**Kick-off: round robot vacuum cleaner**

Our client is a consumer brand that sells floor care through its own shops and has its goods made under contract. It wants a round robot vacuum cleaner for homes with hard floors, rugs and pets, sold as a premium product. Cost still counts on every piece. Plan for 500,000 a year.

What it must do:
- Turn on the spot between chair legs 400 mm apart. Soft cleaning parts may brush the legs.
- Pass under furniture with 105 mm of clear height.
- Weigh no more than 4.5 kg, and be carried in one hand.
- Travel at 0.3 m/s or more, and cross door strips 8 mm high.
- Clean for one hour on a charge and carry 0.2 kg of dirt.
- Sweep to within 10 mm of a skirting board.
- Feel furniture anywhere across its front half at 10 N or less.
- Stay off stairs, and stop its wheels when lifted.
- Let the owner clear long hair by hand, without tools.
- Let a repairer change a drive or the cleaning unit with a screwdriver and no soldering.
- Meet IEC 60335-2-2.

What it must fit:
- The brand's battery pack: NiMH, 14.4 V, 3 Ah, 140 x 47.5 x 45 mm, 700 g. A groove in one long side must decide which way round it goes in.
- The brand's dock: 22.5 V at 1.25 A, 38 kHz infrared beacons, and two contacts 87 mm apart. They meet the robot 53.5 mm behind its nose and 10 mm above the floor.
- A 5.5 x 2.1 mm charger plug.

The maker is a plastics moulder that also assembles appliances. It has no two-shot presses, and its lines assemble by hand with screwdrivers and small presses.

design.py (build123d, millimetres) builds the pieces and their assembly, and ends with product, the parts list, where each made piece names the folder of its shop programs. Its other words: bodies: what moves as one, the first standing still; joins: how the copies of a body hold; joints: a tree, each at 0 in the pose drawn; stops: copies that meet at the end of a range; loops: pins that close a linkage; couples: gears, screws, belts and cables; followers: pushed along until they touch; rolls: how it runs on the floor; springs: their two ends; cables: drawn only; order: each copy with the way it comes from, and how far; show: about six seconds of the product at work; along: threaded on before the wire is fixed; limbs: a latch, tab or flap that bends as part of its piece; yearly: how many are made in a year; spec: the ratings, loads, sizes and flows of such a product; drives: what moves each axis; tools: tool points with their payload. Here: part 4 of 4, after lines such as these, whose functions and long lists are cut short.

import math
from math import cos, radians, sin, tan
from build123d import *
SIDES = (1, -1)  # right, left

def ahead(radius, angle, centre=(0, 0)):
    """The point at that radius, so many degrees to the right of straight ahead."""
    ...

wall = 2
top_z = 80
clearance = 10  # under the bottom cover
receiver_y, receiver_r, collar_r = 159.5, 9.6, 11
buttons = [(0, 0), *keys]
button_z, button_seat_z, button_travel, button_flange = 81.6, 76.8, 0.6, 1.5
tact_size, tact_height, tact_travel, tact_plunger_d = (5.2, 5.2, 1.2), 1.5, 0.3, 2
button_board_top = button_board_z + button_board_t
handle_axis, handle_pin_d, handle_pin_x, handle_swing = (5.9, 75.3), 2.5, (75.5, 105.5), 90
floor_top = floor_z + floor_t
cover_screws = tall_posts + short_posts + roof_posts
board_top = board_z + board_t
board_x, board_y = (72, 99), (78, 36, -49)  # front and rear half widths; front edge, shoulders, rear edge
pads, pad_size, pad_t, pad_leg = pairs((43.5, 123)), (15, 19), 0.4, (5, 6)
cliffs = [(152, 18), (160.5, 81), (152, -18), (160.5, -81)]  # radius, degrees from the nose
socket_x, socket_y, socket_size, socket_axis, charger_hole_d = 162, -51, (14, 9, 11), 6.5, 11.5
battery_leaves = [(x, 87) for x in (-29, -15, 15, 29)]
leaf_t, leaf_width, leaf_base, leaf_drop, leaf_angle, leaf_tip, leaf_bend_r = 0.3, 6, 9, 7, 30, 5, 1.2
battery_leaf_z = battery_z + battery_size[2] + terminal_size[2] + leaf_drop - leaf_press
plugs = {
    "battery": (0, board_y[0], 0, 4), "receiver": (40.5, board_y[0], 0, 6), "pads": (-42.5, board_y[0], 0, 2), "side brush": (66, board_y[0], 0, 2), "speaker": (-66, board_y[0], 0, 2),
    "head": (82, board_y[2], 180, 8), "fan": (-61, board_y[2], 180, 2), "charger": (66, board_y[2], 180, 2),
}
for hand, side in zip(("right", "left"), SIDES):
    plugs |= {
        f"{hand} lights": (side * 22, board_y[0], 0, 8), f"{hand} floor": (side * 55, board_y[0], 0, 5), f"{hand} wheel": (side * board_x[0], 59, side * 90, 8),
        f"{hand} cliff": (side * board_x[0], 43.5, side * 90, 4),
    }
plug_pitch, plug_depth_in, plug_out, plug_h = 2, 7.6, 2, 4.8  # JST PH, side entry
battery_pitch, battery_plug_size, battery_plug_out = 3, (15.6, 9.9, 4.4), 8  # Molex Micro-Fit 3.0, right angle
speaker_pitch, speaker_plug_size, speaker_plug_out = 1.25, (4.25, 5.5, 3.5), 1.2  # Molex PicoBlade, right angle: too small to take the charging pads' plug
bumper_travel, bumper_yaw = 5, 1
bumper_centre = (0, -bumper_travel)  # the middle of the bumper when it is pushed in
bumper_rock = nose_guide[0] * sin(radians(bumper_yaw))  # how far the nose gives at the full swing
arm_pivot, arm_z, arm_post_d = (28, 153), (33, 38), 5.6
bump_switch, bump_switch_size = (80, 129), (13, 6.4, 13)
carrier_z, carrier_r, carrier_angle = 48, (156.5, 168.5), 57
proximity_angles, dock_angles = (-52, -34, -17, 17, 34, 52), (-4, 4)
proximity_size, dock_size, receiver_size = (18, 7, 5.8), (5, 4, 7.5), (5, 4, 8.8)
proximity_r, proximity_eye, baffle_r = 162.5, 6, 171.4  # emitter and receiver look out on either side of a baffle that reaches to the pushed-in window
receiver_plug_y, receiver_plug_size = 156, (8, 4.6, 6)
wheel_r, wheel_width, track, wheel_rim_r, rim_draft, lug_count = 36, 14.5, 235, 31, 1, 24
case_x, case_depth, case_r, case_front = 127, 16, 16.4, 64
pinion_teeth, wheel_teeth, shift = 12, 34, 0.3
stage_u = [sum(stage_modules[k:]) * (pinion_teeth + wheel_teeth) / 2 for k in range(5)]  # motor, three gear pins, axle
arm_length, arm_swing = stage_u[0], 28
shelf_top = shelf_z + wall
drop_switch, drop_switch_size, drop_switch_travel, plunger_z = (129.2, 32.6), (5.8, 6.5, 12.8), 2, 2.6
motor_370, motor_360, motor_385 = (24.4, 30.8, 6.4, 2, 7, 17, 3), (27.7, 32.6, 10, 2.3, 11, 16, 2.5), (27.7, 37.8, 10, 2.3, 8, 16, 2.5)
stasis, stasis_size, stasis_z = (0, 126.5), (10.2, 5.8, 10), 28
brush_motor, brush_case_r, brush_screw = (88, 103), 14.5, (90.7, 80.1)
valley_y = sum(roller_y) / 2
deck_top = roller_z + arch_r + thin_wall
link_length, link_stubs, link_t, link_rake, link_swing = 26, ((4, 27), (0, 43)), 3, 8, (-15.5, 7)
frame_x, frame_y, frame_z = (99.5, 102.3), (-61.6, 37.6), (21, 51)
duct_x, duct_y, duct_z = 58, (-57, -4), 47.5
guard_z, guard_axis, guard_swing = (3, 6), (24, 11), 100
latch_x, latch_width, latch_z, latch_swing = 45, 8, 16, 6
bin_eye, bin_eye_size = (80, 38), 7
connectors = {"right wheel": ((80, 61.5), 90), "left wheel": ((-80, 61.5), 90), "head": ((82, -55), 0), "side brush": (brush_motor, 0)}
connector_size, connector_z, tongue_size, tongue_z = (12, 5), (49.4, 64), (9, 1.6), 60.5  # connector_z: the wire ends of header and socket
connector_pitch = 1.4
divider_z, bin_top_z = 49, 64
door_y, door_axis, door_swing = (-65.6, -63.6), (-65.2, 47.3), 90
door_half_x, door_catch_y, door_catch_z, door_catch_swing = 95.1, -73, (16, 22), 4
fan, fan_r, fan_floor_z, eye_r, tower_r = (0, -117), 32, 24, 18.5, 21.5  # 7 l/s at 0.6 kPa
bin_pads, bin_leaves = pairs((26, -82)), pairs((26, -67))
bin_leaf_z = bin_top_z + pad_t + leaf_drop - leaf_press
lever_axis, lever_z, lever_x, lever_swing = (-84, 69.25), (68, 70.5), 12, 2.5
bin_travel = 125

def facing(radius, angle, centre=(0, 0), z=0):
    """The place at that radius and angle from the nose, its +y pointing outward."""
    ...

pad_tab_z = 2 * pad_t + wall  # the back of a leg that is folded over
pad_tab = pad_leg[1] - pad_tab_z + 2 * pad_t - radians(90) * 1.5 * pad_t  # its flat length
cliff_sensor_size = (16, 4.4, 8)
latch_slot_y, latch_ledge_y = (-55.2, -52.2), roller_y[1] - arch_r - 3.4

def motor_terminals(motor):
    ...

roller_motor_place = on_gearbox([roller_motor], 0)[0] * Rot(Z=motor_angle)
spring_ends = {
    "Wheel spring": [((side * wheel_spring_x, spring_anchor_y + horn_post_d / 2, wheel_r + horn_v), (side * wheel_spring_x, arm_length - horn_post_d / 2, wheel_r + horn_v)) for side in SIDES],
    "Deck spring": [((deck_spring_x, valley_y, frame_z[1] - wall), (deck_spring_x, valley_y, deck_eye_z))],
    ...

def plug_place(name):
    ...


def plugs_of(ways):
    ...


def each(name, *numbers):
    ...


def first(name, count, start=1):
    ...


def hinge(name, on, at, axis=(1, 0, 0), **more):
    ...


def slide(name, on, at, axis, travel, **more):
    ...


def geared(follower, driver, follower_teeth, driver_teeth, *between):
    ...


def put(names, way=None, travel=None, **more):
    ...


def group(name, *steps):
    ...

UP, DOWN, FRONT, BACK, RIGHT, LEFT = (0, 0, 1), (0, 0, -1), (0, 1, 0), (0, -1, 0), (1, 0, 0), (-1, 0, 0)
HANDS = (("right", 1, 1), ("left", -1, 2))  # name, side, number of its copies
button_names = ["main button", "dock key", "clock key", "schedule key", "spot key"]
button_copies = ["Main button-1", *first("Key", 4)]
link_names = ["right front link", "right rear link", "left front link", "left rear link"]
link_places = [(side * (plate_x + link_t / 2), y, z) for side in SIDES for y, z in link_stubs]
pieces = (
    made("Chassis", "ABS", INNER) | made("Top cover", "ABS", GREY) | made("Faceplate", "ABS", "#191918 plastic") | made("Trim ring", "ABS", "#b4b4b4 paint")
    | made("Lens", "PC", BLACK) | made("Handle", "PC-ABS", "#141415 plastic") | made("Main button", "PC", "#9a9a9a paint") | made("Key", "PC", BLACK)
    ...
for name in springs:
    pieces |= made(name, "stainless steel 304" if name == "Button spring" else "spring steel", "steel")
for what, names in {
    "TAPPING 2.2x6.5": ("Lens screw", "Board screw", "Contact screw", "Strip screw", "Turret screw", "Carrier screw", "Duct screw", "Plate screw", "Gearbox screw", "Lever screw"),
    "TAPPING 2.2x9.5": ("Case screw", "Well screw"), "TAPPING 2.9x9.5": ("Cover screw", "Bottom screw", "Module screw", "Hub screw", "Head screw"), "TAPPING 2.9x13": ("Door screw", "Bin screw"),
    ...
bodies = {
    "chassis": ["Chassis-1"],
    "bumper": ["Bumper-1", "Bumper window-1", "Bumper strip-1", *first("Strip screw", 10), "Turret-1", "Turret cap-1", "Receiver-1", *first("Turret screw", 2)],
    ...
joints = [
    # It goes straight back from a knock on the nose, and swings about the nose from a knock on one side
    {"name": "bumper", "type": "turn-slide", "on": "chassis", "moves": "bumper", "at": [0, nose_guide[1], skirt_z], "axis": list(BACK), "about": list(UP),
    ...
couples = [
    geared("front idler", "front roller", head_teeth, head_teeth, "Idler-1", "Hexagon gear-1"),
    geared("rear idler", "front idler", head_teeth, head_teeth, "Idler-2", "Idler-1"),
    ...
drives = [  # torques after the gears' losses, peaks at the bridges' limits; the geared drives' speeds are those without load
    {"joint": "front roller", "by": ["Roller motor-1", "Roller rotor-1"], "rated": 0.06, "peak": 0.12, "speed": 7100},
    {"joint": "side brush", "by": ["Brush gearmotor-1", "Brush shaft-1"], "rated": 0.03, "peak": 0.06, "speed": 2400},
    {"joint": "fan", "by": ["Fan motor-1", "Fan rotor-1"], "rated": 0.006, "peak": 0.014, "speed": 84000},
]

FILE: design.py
stops = [
    {"joint": "bumper.slide", "at": 0, "between": ["Bumper strip-1", "Chassis-1"]}, {"joint": "bumper.slide", "at": bumper_travel, "between": ["Bumper-1", "Chassis-1"]},
    {"joint": "bin door", "at": door_swing, "between": ["Bin door-1", "Bin divider-1"]},
    {"joint": "handle", "at": 0, "between": ["Handle-1", "Top cover-1"]},
    {"joint": link_names[0], "at": link_swing[0], "between": ["Gearbox cover-1", "Frame pin-3"]}, {"joint": link_names[0], "at": link_swing[1], "between": ["Gearbox cover-1", "Frame pin-3"]},
    {"joint": "bin release", "at": 0, "between": ["Release lever-1", "Lever cover-1"]}, {"joint": "bin release", "at": lever_swing, "between": ["Release lever-1", "Bin top-1"]},
    *({"joint": name, "at": at, "between": [copy, other]} for k, (name, copy) in enumerate(zip(button_names, button_copies), 1) for at, other in ((0, "Lens-1"), (button_travel, f"Tact switch-{k}"))),
]
sprung = {"Wheel spring": ["right arm", "left arm"], "Deck spring": ["deck"], "Bumper spring": ["right bumper arm", "left bumper arm"], "Release spring": ["bin release"], "Button spring": button_names}
carried = [*first("Proximity sensor", 6), *first("Dock receiver", 2), "Receiver plug-1"]
joins = [
    ["Faceplate-1", "Top cover-1", "snap"], ["Caster stem-1", "Chassis-1", "snap"], ["Caster axle-1", "Caster fork-1", "press"],
    ["Insulating sheet-1", "Chassis-1", "rests"], ["Speaker-1", "Chassis-1", "glue"],
    ["Bumper window-1", "Bumper-1", "weld"], ["Turret cap-1", "Turret-1", "weld"], ["Receiver-1", "Turret-1", "press"],
    ["Brush arms-1", "Brush hub-1", "press"], *([tuft, "Brush arms-1", "overmould"] for tuft in first("Tuft", 3)),
    ["Mouth gasket-1", "Head frame-1", "glue"], ["Dirt sensor-1", "Duct-1", "glue"], ["Duct seal-1", "Duct-1", "press"], ["Roller pinion-1", "Roller rotor-1", "press"],
    ["Guard pin-1", "Gearbox-1", "press"], ["Guard pin-2", "End plate-1", "press"], ["Impeller-1", "Fan rotor-1", "press"],
    *(join for k in (1, 2) for join in ([f"Filter seal-{k}", f"Filter-{k}", "glue"], [f"Lid gasket-{k}", "Bin top-1", "glue"], [f"Filter lid-{k}", "Bin top-1", "snap"])),
    *([f"Cliff sensor-{k}", f"Cliff housing-{k}", "glue"] for k in range(1, 5)),
    *([copy, host, how] for host, how, held in (
        ("Chassis-1", "snap", ["Charging socket-1", *first("Bump switch", 2), *first("Module socket", 4)]), ("Chassis-1", "glue", [*first("Cliff housing", 4), "Stasis sensor-1"]),
        ("Sensor carrier-1", "snap", carried), ("Handle-1", "press", first("Handle pin", 2)),
        ("Head frame-1", "press", first("Frame pin", 6)), ("Head frame-1", "glue", first("Bin sensor", 2)), ("Head frame-1", "snap", ["Module header-3"]),
        ("Gearbox-1", "press", first("Idler pin", 3) + first("Hub bush", 2)), ("Gearbox cover-1", "press", first("Stub bush", 2)), ("Guard-1", "weld", first("Latch", 2)),
        ("Chassis-1", "stake", first("Contact pad", 2)), ("Bin top-1", "stake", each("Contact pad", 3, 4)),
    ) for copy in held),
]
board_plugs = ["Battery plug-1", "Speaker plug-1", "Key contacts-1", *(copy for name, ways in (("Two", 2), ("Four", 4), ("Five", 5), ("Six", 6), ("Eight", 8)) for copy in first(f"{name}-way plug", len(plugs_of(ways))))]
joins += [*([plug, "Main board-1", "solder"] for plug in board_plugs), ["Display-1", "Button board-1", "solder"]]
followers, limbs, order = [], [], []

tact_units = [[f"Tact switch-{k}", f"Tact plunger-{k}"] for k in range(1, len(buttons) + 1)]
for name, at, button, (switch, plunger) in zip(button_names, buttons, button_copies, tact_units):
    bodies[f"{name} switch"] = [plunger]
    joints.append(slide(f"{name} switch", "chassis", (*at, button_board_top), DOWN, tact_travel))
    followers.append({"joint": f"{name} switch", "between": [plunger, button], "toward": -1})
    joins.append([switch, "Button board-1", "solder"])

for hand, side, k in HANDS:
    arm, out, inward = f"{hand} arm", (side, 0, 0), (-side, 0, 0)
    housing, case = f"{hand.title()} wheel housing-1", f"{hand.title()} gear case-1"
    one = lambda *names: [f"{name}-{k}" for name in names]
    some = lambda name, count: first(name, count, (k - 1) * count + 1)
    stages = [f"{hand} {name}" for name in ("rotor", "first gear", "second gear", "third gear", "wheel")]
    gears = one("Wheel pinion", "First gear", "Second gear", "Third gear", "Axle gear")
    bodies[arm] = [case, *one("Gear cover", "Wheel motor", "Encoder", "Motor cap", "Axle bush"), *some("Case screw", 3), *some("Wheel motor screw", 2), *some("Gear pin", 3)]
    bodies |= {name: [gear] for name, gear in zip(stages, gears)} | {f"{hand} drop switch": one("Drop plunger"), f"{hand} bumper arm": one("Bumper arm")}
    bodies[stages[0]] += one("Wheel rotor", "Encoder magnet")
    bodies[stages[4]] += one("Wheel", "Tyre", "Hub screw")
    joints += [
        hinge(arm, "chassis", (side * case_x, arm_length, wheel_r), range=[0, arm_swing], lifted=True),
        *(hinge(name, arm, (side * case_x, u, wheel_r)) for name, u in zip(stages, stage_u)),
        slide(f"{hand} drop switch", "chassis", (side * drop_switch[0], drop_switch[1], shelf_top + plunger_z), BACK, drop_switch_travel),
        hinge(f"{hand} bumper arm", "chassis", (side * arm_pivot[0], arm_pivot[1], arm_z[0]), (0, 0, -side), range=[0, 4.2]),
    ]
    couples += [geared(stages[n], stages[n + 1], pinion_teeth, wheel_teeth, gears[n], gears[n + 1]) for n in (3, 2, 1, 0)]
    drives.append({"joint": stages[4], "by": one("Wheel motor", "Wheel rotor"), "rated": 0.37, "peak": 0.6, "speed": 800})
    stops += [{"joint": arm, "at": at, "between": [case, housing]} for at in (0, arm_swing)]
    followers += [{"joint": f"{hand} bumper arm", "between": [f"Bumper arm-{k}", "Bumper-1"], "toward": -1}, {"joint": f"{hand} drop switch", "between": [f"Drop plunger-{k}", case], "toward": -1}]
    catch_xs, root_y = sorted((side * (door_half_x - 2.6), side * (door_half_x + 1))), door_y[0]
    limbs += [
        {"name": f"{hand} latch", "of": f"Latch-{k}", "box": [[latch_ledge_y - 3, guard_z[1] + 0.2, -latch_width], [latch_ledge_y + 3, latch_z + 4, latch_width]],
         "at": [side * latch_x, latch_ledge_y - 0.8, guard_z[1]], "axis": [1, 0, 0], "range": [0, latch_swing]},
        {"name": f"{hand} door catch", "of": "Bin door-1", "box": [[catch_xs[0], door_catch_z[0] - 1, 0.2 - root_y], [catch_xs[1], door_catch_z[1] + 1, 5 - door_catch_y]],
         "at": [side * (door_half_x - 1.3), root_y, sum(door_catch_z) / 2], "axis": [0, 0, -side], "range": [0, door_catch_swing]},
    ]
    joins += [
        # But for the knurled pivot pins these are light fits for assembly; cover, gear, housing and chassis then keep them in
        *([copy, case, "press"] for copy in [*some("Gear pin", 3), *one("Axle bush", "Motor cap")]), *([copy, housing, "press"] for copy in [*some("Pivot pin", 2), *one("Drop switch")]),
        [*one("Wheel pinion", "Wheel rotor"), "press"], [*one("Encoder magnet", "Wheel rotor"), "press"], [*one("Encoder", "Wheel motor"), "solder"], [*one("Module header"), housing, "snap"],
        [*one("Tyre", "Wheel"), "press"],  # stretched on over the rim's keys and rib
    ]
    order += [
        group(f"{hand} motor", put(one("Wheel motor", "Wheel rotor")), put(one("Encoder"), inward, 10), put(one("Encoder magnet"), inward, 10)),
        group(f"{hand} wheel", put(one("Wheel")), put(one("Tyre"), out, 20)),
        group(arm, put(case), put(some("Gear pin", 3), out, 20), put(one("Axle bush"), out, 20), put(f"@{hand} motor", inward, 50), put(some("Wheel motor screw", 2), out, 20), put(one("Motor cap"), inward, 10),
              *(put(gear, out, 32) for gear in gears), put(one("Gear cover"), out, 15), put(some("Case screw", 3), out, 12), put(f"@{hand} wheel", inward, 20), put(one("Hub screw"), inward, 20)),
        group(f"{hand} module", put(housing), put(f"@{arm}", DOWN, 60), put(some("Pivot pin", 2)[0], out, 12), put(some("Pivot pin", 2)[1], inward, 12), put(one("Drop switch", "Drop plunger"), UP, 15), put(one("Wheel spring"), UP, 15), put(one("Module header"), UP, 10)),
    ]

for k, (name, peg) in enumerate((("front", "Hexagon peg-1"), ("rear", "Square peg-1")), 1):
    tube, shaft, plug, cap, bush = f"{name.title()} roller tube-1", *(f"{piece}-{k}" for piece in ("Roller shaft", "Idle plug", "Roller cap", "Roller bush"))
    foams = first("Roller foam", 2, 2 * k - 1)
    joins += [[tube, shaft, "press"], [peg, shaft, "press"], [plug, shaft, "press"], [peg, tube, "press"], [plug, tube, "press"], [bush, cap, "press"], *([foam, tube, "press"] for foam in foams)]
    order += [
        group(f"{name} cap", put(cap), put(bush, RIGHT, 8)),
        group(f"{name} roller", put(tube), put(shaft, LEFT, 175), put(foams[0], RIGHT, 85), put(foams[1], LEFT, 85), put(peg, RIGHT, 15), put(plug, LEFT, 18), put(f"@{name} cap", LEFT, 10)),
    ]

order += [
    group("gearbox cover", put("Gearbox cover-1"), put(first("Stub bush", 2), LEFT, 8)),
    group("gearbox", put("Gearbox-1"), put(first("Hub felt", 2), RIGHT, 15), put(first("Hub bush", 2) + first("Idler pin", 3), RIGHT, 15), put(["Roller motor-1", "Roller rotor-1"], LEFT, 15), put(each("Motor screw", 1, 2), RIGHT, 18), put("Roller pinion-1", RIGHT, 15)),
    group("guard", put("Guard-1"), put(first("Latch", 2), DOWN, 22)),
    group("deck", put("Deck-1"), put("Duct-1", UP, 10), put(first("Duct screw", 2), UP, 25), put("Duct seal-1", BACK, 10), put("Dirt sensor-1", UP, 5),
          put("@gearbox", RIGHT, 60), put(first("Plate screw", 3), RIGHT, 20), *(put(gear, RIGHT, 18) for gear in ("Reducer gear-1", "Idler-1", "Idler-2", "Hexagon gear-1", "Square gear-1")),
          put("@gearbox cover", RIGHT, 10), put(first("Gearbox screw", 3), RIGHT, 10), put("End plate-1", LEFT, 10), put(first("Plate screw", 3, 4), LEFT, 10),
          *(put(f"@{name} roller", path=[[-6, 0, 0], [0, 0, -40]]) for name in ("front", "rear")),
          put("@guard", DOWN, 25), put("Guard pin-1", RIGHT, 12), put("Guard pin-2", LEFT, 12), put(each("Link", 1, 2), RIGHT, 6), put(each("Link", 3, 4), LEFT, 6)),
    group("head", put("Head frame-1"), put("@deck", DOWN, 60), put(first("Frame pin", 3), RIGHT, 10), put(first("Frame pin", 3, 4), LEFT, 10), put("Deck spring-1", RIGHT, 10), put(first("Bin sensor", 2), BACK, 15), put("Mouth gasket-1", BACK, 5), put("Module header-3", UP, 10)),
    group("caster", put("Caster fork-1"), put("Caster stem-1", DOWN, 50), put("Caster wheel-1", DOWN, 25), put("Caster axle-1", RIGHT, 35)),
    group("brush arms", put(first("Tuft", 3)), put("Brush arms-1", in_place="poured")),  # injected round the tufts in the mould
    group("brush", put("Brush hub-1"), put("@brush arms", UP, 15)),
    group("turret", put("Turret-1"), put("Receiver-1", DOWN, 15), put("Turret cap-1", UP, 6)),
    group("bumper", put("Bumper-1"), put("Bumper window-1", BACK, 30), put("@turret", UP, 5), put(first("Turret screw", 2), DOWN, 10)),
    *(group(f"cliff sensor {k}", put(f"Cliff housing-{k}"), put(f"Cliff sensor-{k}", UP, 12)) for k in range(1, 5)),
    group("carrier", put("Sensor carrier-1"), put(carried, UP, 12)),
    group("main board", put("Main board-1"), put(board_plugs, UP, 8)),
    group("button board", put("Button board-1"), put("Display-1", UP, 4), *(put(unit, UP, 4) for unit in tact_units)),
    group("controls", put("Lens-1"), put(button_copies, DOWN, 15)),
    group("top", put("Top cover-1"), put("Handle-1", UP, 15), put("Handle pin-1", LEFT, 30), put("Handle pin-2", RIGHT, 30), put("@controls", UP, 15), put(first("Button spring", 5), DOWN, 10), put("Button guide-1", DOWN, 12),
          put("@button board", DOWN, 5), put(first("Lens screw", 4), DOWN, 10)),
    *(group(f"filter {k}", put(f"Filter-{k}"), put(f"Filter seal-{k}", DOWN, 18)) for k in (1, 2)),
    group("fan", put("Fan housing-1"), put(["Fan motor-1", "Fan rotor-1"], UP, 45), put(each("Motor screw", 3, 4), DOWN, 15), put("Impeller-1", DOWN, 12)),
    group("bin top", put("Bin top-1"), put(each("Contact pad", 3, 4), UP, 10), put(first("Lid gasket", 2), UP, 5), put("Release spring-1", UP, 15), put("Release lever-1", UP, 10), put("Lever cover-1", UP, 10), put(first("Lever screw", 2), UP, 12)),
    group("bin", put("Bin base-1"), put("Bin door-1", UP, 45), put("@fan", UP, 40), put("Bin divider-1", UP, 20), put("@bin top", UP, 15), put(first("Bin screw", 4), DOWN, 55),
          *(put(f"@filter {k}", UP, 35) for k in (1, 2)), put(first("Filter lid", 2), UP, 15)),
    put("Chassis-1"),
    put(first("Contact pad", 2), DOWN, 10), put(first("Module socket", 4), DOWN, 45), *(put(f"@cliff sensor {k}", UP, 15) for k in range(1, 5)), put(["Speaker-1", "Stasis sensor-1", "Charging socket-1", *first("Bump switch", 2)], UP, 15),
    put(first("Bumper arm", 2), UP, 20), put(first("Bumper spring", 2), UP, 12), put("@carrier", UP, 15), put(first("Carrier screw", 4), UP, 10),
    put(first("Leaf contact", 6), UP, 10), put(first("Contact screw", 6), UP, 10), put("Insulating sheet-1", UP, 20), put("@main board", UP, 20), put(first("Board screw", 9), UP, 10),
    put("@right module", DOWN, 65), put("@left module", DOWN, 65), put(["Brush gearmotor-1", "Brush shaft-1"], DOWN, 45), put(first("Module screw", 7), DOWN, 15),
    put("@head", DOWN, 55), put(first("Head screw", 4), DOWN, 60), put("@caster", DOWN, 45), put("@bin", BACK, bin_travel),
    put("@top", UP, 70), put(first("Cover screw", len(cover_screws)), UP, 15),
    put("@bumper", FRONT, 190), put("Bumper strip-1", DOWN, 20), put(first("Strip screw", 10), DOWN, 10),
    put("Bottom cover-1", DOWN, 30), put(first("Bottom screw", 2), DOWN, 15), put("Battery-1", DOWN, 50),
    put("Battery door-1", DOWN, 12), put(first("Door screw", 2) + first("Well screw", 2), DOWN, 18),
    put("@brush", DOWN, 10), put("Brush screw-1", DOWN, 12),
    put("Trim ring-1", UP, 10), put("Faceplate-1", UP, 15),
]


def lead(d, finish, *corners):
    """A cable along straight runs between corners (x, y, z), or (x, y, z, body) off the chassis. It hangs in a wide bend where it passes to another body."""
    points, on = [Vector(corner[:3]) for corner in corners], [corner[3] if len(corner) > 3 else "chassis" for corner in corners]
    runs = [end - start for start, end in zip(points, points[1:])]
    turns = [0, *(tan(radians(before.get_angle(after) / 2)) for before, after in zip(runs, runs[1:])), 0]
    through = [(on[0], points[0], runs[0])]
    for k in range(1, len(runs)):
        before, after = runs[k - 1], runs[k]
        room = 0.97 * min(before.length / (turns[k - 1] + turns[k]), after.length / (turns[k] + turns[k + 1]))
        reach = turns[k] * min(room, (3.6 if on[k] == on[k - 1] else 9) * d)
        through += [(on[k - 1], points[k] - before.normalized() * reach, before), (on[k], points[k] + after.normalized() * reach, after)]
    through.append((on[-1], points[-1], runs[-1]))
    return {"d": d, "finish": finish, "through": [[body, [round(v, 2) for v in point], [round(v, 3) for v in way.normalized()]] for body, point, way in through]}


def twin(d, step, *corners):
    """A red and a black wire, a step apart on either side of one way."""
    return [lead(d, finish, *((*(Vector(corner[:3]) + Vector(step) * side / 2), *corner[3:]) for corner in corners)) for finish, side in zip((WIRE_RED, WIRE_BLACK), SIDES)]


def leaving(plug, offset, run, drop=0):
    """A lead's first two corners: on the plug's face, offset to the right as one looks out, and run further on."""
    face = {"battery": battery_plug_out, "speaker": speaker_plug_out}.get(plug, plug_out)
    return [tuple((plug_place(plug) * Pos(offset, face + out, plug_h / 2 - down)).position) for out, down in ((0, 0), (run, drop))]


def pin_offset(plug, number):
    """How far that pin of a JST plug lies to the right of its middle, as one looks out."""
    return ((plugs[plug][3] + 1) / 2 - number) * plug_pitch


def module_wires(name, finishes):
    """A wire from each pin of a plug, pin 1 first, to the same way of its module's socket."""
    socket, wires = facing(0, plugs[name][2], connectors[name][0]), []
    for number, finish in enumerate(finishes, 1):
        offset = pin_offset(name, number)
        way = (socket * Pos(offset * connector_pitch / plug_pitch, 0)).position
        wires.append(lead(fine, finish, leaving(name, offset, 0)[0], *dropping((way.X, way.Y), wire_z, socket_z)))
    return wires


def dropping(point, z0, z1):
    """The last two corners of a lead that comes down onto its part."""
    return [(*point, z0), (*point, z1)]


# Supply rails
#   VBAT   14.4 V from the keyed battery through the pack's resettable fuse, two leaves and its plug: 2.3 A while cleaning, 6 A with all five bridges at their limits
#   VCHG   22.5 V, 1.25 A from the two pads or the side socket, through diodes and the charge switch into VBAT; a resistor round the switch trickles a flat pack
#   VSYS   VBAT or VCHG, whichever is higher, through a diode each: the charger alone starts the controller
#   +3V3   3.3 V, 0.3 A from a step-down converter on VSYS, which cuts out under 10.3 V: controller, display, speaker
#   VSENS  3.3 V, 0.1 A from +3V3 through a switch that is off while the robot sleeps: encoders, receivers, bump switches
# Drives: a DRV8870 bridge each, whose shunt limits the current and is read by the controller; it stops a motor that stays at its limit for half a second
#   Wheel motors   0.85 A, to spare the gears; wheel plug, module connector, six-core lead with the encoder's supply and two channels
#   Roller motor   1.8 A; head plug, module connector
#   Fan motor      1.8 A (0.9 A running); fan plug, two leaves, the bin's two pads
#   Brush motor    0.6 A (0.3 A running), reversed to shed a cord; side brush plug, module connector
# Inputs of the controller
#   Drop switches on the wheel plugs; proximity sensors (three emitters in series, 100 mA pulses from VBAT) and dock receivers on the lights plugs;
#   front cliff sensors and bump switches (emitter, output, ground) on the floor plugs; side cliff sensors on plugs of their own; receiver and stasis sensor on the receiver plug;
#   dirt sensor and bin-full barrier on the head plug; the pack's thermistor on the battery plug; keys, display and lamps on the key contacts
# Pins of the plugs, from pin 1
#   Battery   plus (red, to the inner left leaf), thermistor, its return, minus (black, to the inner right leaf)
#   Wheels    motor, motor, VSENS, ground, encoder A, encoder B, drop switch, ground
#   Head      motor, motor, dirt sensor, ground, bin emitter, ground, bin receiver, ground
#   Floor     cliff emitter, ground, cliff output, bump output, bump emitter
#   Receiver  VSENS, ground, receiver's output, stasis emitter, stasis output, stasis ground: one way more than the floor plug beside it
#   Speaker   +3V3 (red), switched return; a smaller series than the pads' plug near it, which carries 22.5 V
#   Fan       plus (red, to the left leaf), minus; its bridge drives one way only, and the motor then turns clockwise as seen on its shaft
# Stopping
#   There are no brakes and no emergency stop. The main button, or a wheel that drops, makes the controller switch every driver off.
WIRE_RED, WIRE_BLACK, WIRE_BLUE, WIRE_YELLOW, WIRE_WHITE = "#b3261e rubber", "black rubber", "#2a55a8 rubber", "#d8b21c rubber", "#dddddd rubber"
fine, thin, power, harness = 1, 1.4, 1.6, 2.4
wire_z = board_top + plug_h / 2
sensor_top = carrier_z + wall + proximity_size[2]
tab_reach = pad_size[1] / 2 - 2 * pad_t - pad_tab / 2  # from a pad's middle to that of a folded leg
pad_leg_y, pad_leg_z = pads[0][1] - tab_reach, clearance + pad_tab_z
(head_x, head_y), (wheel_x, wheel_y) = connectors["head"][0], connectors["right wheel"][0]
header_z, socket_z = connector_z
flange_z, flange_y = shelf_top + 1.1, head_y + connector_size[1] / 2 + 1
roller_terminals = [tuple((roller_motor_place * Pos(*terminal, -motor_385[1] - 3)).position) for terminal in motor_terminals(motor_385)]
cables = [
    lead(thin, WIRE_WHITE, *leaving("receiver", pin_offset("receiver", 2), 22, -4), (9, 108, 71.3), (9, 112, 53), (9, 139, 53), (0, 147, 53), (0, receiver_plug_y - receiver_plug_size[1] / 2, 53)),
    # The receiver's own lead is plugged in with the bumper held 60 ahead of its place; its slack then lies in a loop behind the carrier
    lead(thin, WIRE_WHITE, *reversed(dropping((0, receiver_plug_y), 63.5, carrier_z + wall + receiver_plug_size[2] + plug_out)), (-5, 138, 63.5), (-5, 118, 63.5), (5, 118, 68), (5, 138, 68), *((*at, "bumper") for at in dropping((0, receiver_y), 68, top_z - 1))),
    lead(thin, WIRE_YELLOW, *leaving("receiver", pin_offset("receiver", 5), 18, -2.5), (-9, 104, 69.8), (-9, 112, 47), *dropping(stasis, 47, stasis_z + stasis_size[2])),
    lead(power, WIRE_BLACK, *leaving("pads", -1, pad_leg_y - board_y[0] - plug_out), (pads[1][0], pad_leg_y, pad_leg_z)),
    lead(power, WIRE_RED, *leaving("pads", 1, 12), (-36, 105, 60.5), (36, 105, 60.5), *dropping((pads[0][0], pad_leg_y), 50, pad_leg_z)),
    lead(harness, WIRE_BLACK, *leaving("charger", 0, 13, -2.5), (136, -64, 69.3), *dropping((socket_x - 10, socket_y), 69.3, floor_top + socket_size[2])),
    *module_wires("head", (WIRE_RED, WIRE_BLACK, WIRE_WHITE, WIRE_BLACK, WIRE_BLUE, WIRE_BLACK, WIRE_YELLOW, WIRE_BLACK)),
    *(lead(thin, colour, *dropping((x, head_y + 1), header_z, 44), (x, run_y, 44), (turn_x, run_y, 41, "deck"), (turn_x, y, z, "deck"), (end, y, z, "deck"))
      for x, run_y, turn_x, colour, (end, y, z) in zip((head_x - 5, head_x - 3), (-2, 0), (30, 33), (WIRE_RED, WIRE_BLACK), roller_terminals)),
    *twin(fine, (1.2, 1.2, 0), *((head_x - 2, y, flange_z) for y in (flange_y, -44)), (60, -44, flange_z), (30, -38, duct_z + 1, "deck"), (6, -32, duct_z + 1, "deck")),
    lead(fine, WIRE_YELLOW, *dropping((bin_eye[0] + 0.8, head_y - 0.5), header_z, bin_eye[1]), (bin_eye[0] + 0.8, frame_y[0] + 2.5, bin_eye[1])),
    lead(fine, WIRE_YELLOW, *((head_x - 5, y, flange_z) for y in (flange_y, -47.5)), *dropping((-bin_eye[0], -47.5), flange_z, bin_eye[1]), (-bin_eye[0], frame_y[0] + 2.5, bin_eye[1])),
    lead(thin, WIRE_RED, *leaving("fan", pin_offset("fan", 1), 12.5, -2.8), (bin_leaves[1][0] - leaf_width / 2, -63.5, bin_leaf_z)),
    lead(thin, WIRE_BLACK, *leaving("fan", pin_offset("fan", 2), 9.8, -1.4), (10, -60.8, 68.7), (18, -63.5, bin_leaf_z), (bin_leaves[0][0] - leaf_width / 2, -63.5, bin_leaf_z)),
    *twin(fine, (2, 0, 0), *leaving("side brush", 0, 9), *dropping(brush_motor, wire_z, socket_z)),
    *(lead(fine, finish, *leaving("speaker", side * speaker_pitch / 2, 10 + side / 2), *dropping((side - brush_motor[0], brush_motor[1]), wire_z, floor_top + 7)) for finish, side in zip((WIRE_RED, WIRE_BLACK), SIDES)),
]
for hand, side, _ in HANDS:
    at = lambda x, *rest: (side * x, *rest)
    colour, arm, floor_plug = (WIRE_BLACK if side > 0 else WIRE_RED), f"{hand} arm", f"{hand} floor"
    bump_pins = ((5, WIRE_RED), (4, WIRE_WHITE), (2, WIRE_BLACK))[::side]  # from the robot's middle outward
    (inner_leaf, leaf_y), (outer_leaf, _) = battery_leaves[2:]
    tab_y, tab_z = leaf_y + leaf_base / 2, battery_leaf_z + leaf_t / 2
    lights = [at(*ahead(proximity_r, angle, bumper_centre)) for angle in proximity_angles[3:]]
    cliff_z_out, lead_y = floor_top + 3.5, arm_length + 7.5
    cables += [
        lead(power, colour, *leaving("battery", side * 1.5 * battery_pitch, 13, 3), at(inner_leaf, 99, tab_z + 1), at(inner_leaf, tab_y, tab_z)),
        lead(thin, WIRE_YELLOW, *leaving("battery", side * 0.5 * battery_pitch, 16, 3), at(outer_leaf, 102, tab_z + 1), at(outer_leaf, tab_y, tab_z)),
        lead(thin, WIRE_WHITE, *leaving(f"{hand} lights", side * -7, 14, -1), at(15, 125, wire_z), *dropping(at(*ahead(163.5, dock_angles[1], bumper_centre)), 65, carrier_z + wall + 7.5)),
        lead(thin, WIRE_BLUE, *leaving(f"{hand} lights", side * -5, 14, -1), at(17, 124, 65.3), *dropping(lights[0], 65, sensor_top)),
        lead(thin, WIRE_BLUE, *leaving(f"{hand} lights", side * -3, 42, 2), at(50, 124, 65), *dropping(lights[1], 65, sensor_top)),
        lead(thin, WIRE_BLUE, *leaving(f"{hand} lights", side * -1, 39, 2), at(100, 119, 65), *dropping(lights[2], 65, sensor_top)),
        lead(thin, WIRE_YELLOW, *leaving(floor_plug, pin_offset(floor_plug, 3), 36, 5), *dropping(at(*ahead(138, cliffs[0][1])), wire_z - 5, cliff_z_out), at(*ahead(cliffs[0][0] - cliff_sensor_size[1] / 2, cliffs[0][1]), cliff_z_out)),
        *(lead(thin, finish, *leaving(floor_plug, pin_offset(floor_plug, number), 21 - step), at(71 + step, 104 - step, wire_z), at(71 + step, 120, wire_z),
               *dropping(at(bump_switch[0] - 4.2, bump_switch[1] - step), wire_z, floor_top + bump_switch_size[2])) for step, (number, finish) in zip((-2, 0, 2), bump_pins)),
        lead(thin, WIRE_YELLOW, *leaving(f"{hand} cliff", 0, 9), at(91, 54, wire_z), at(101, 54, 71.8), at(140, 42, 71.8), *dropping(at(*ahead(*cliffs[1])), 71.8, floor_top + 5)),
        *module_wires(f"{hand} wheel", (WIRE_RED, WIRE_BLACK, WIRE_YELLOW, WIRE_BLACK, WIRE_BLUE, WIRE_WHITE, WIRE_YELLOW, WIRE_BLACK)),
        lead(harness, WIRE_BLACK, at(wheel_x, lead_y, header_z), at(wheel_x - 1.4, lead_y, 45), at(wheel_x - 1.4, lead_y, wheel_r, arm), at(case_x - motor_370[1] - 3, lead_y, wheel_r, arm)),
        *twin(fine, (0, 1.2, 1.1), *(at(x, wheel_y, flange_z) for x in (wheel_x + connector_size[1] / 2 + 1, 114)), at(118, drop_switch[1], 60), at(drop_switch[0] - drop_switch_size[0] / 2, drop_switch[1], 60)),
        lead(thin, colour, at(bin_pads[0][0], bin_pads[0][1] - tab_reach, bin_top_z + pad_t - pad_tab_z - thin / 2, "bin"), at(bin_pads[0][0], fan[1], 60.3, "bin"), at(motor_terminals(motor_360)[0][0] + 0.25, fan[1], 60.3, "bin")),
    ]

product = {
    "name": "Robot vacuum cleaner",
    "yearly": 500000,
    "pieces": pieces,
    "bodies": bodies,
    "joins": joins,
    "joints": joints,
    "drives": drives,
    "stops": stops,
    "couples": couples,
    "followers": followers,
    "limbs": limbs,
    "loops": [{"between": [name, "deck"], "at": list(at), "axis": [1, 0, 0]} for name, at in zip(link_names[1:], link_places[1:])],
    "springs": [{"copy": f"{name}-{k}", "from": ["bin" if name == "Release spring" else "chassis", list(start)], "to": [body, list(end)]} for name, moved in sprung.items() for k, (body, (start, end)) in enumerate(zip(moved, spring_ends[name]), 1)],
    "rolls": {"along": [0, 1, 0], "wheels": [["right wheel", "Tyre-1"], ["left wheel", "Tyre-2"], ["caster wheel", "Caster wheel-1"]]},
    "cables": cables,
    "order": order,
    "tools": [{"on": "Bin base-1", "at": [0, -85, 25], "payload_kg": 0.2}],
    "show": [
        {"move": {"main button": button_travel}, "seconds": 0.3},
        {"move": {"main button": 0}, "seconds": 0.2},
        {"move": {"roll": 450, "front roller": -2880, "side brush": 1080, "fan": 7200}, "seconds": 2.2, "steady": True},
        {"move": {"bumper.slide": bumper_rock}, "seconds": 0.1},
        {"move": {"bumper.turn": -bumper_yaw}, "seconds": 0.15},
        {"move": {"bumper.turn": 0}, "seconds": 0.15},
        {"move": {"bumper.slide": bumper_travel}, "seconds": 0.2},
        {"move": {"roll": 300, "bumper.slide": 0, "caster swivel": 180, "front roller": -4320, "side brush": 1440, "fan": 10800}, "seconds": 1, "steady": True},
        {"move": {"bin release": lever_swing}, "seconds": 0.3},
        {"move": {"bin": 100, "handle": handle_swing}, "seconds": 1.2},
        {"move": {"bin": 0, "handle": 0}, "seconds": 1},
    ],
    "spec": {"size": [353, 353, 92], "grams": 3800, "volts": 14.4, "watts": 33, "run_hours": 1, "flows": [{"of": "air", "in": [0, valley_y, deck_top], "out": [0, -174, 33], "bore": 2}]},
}
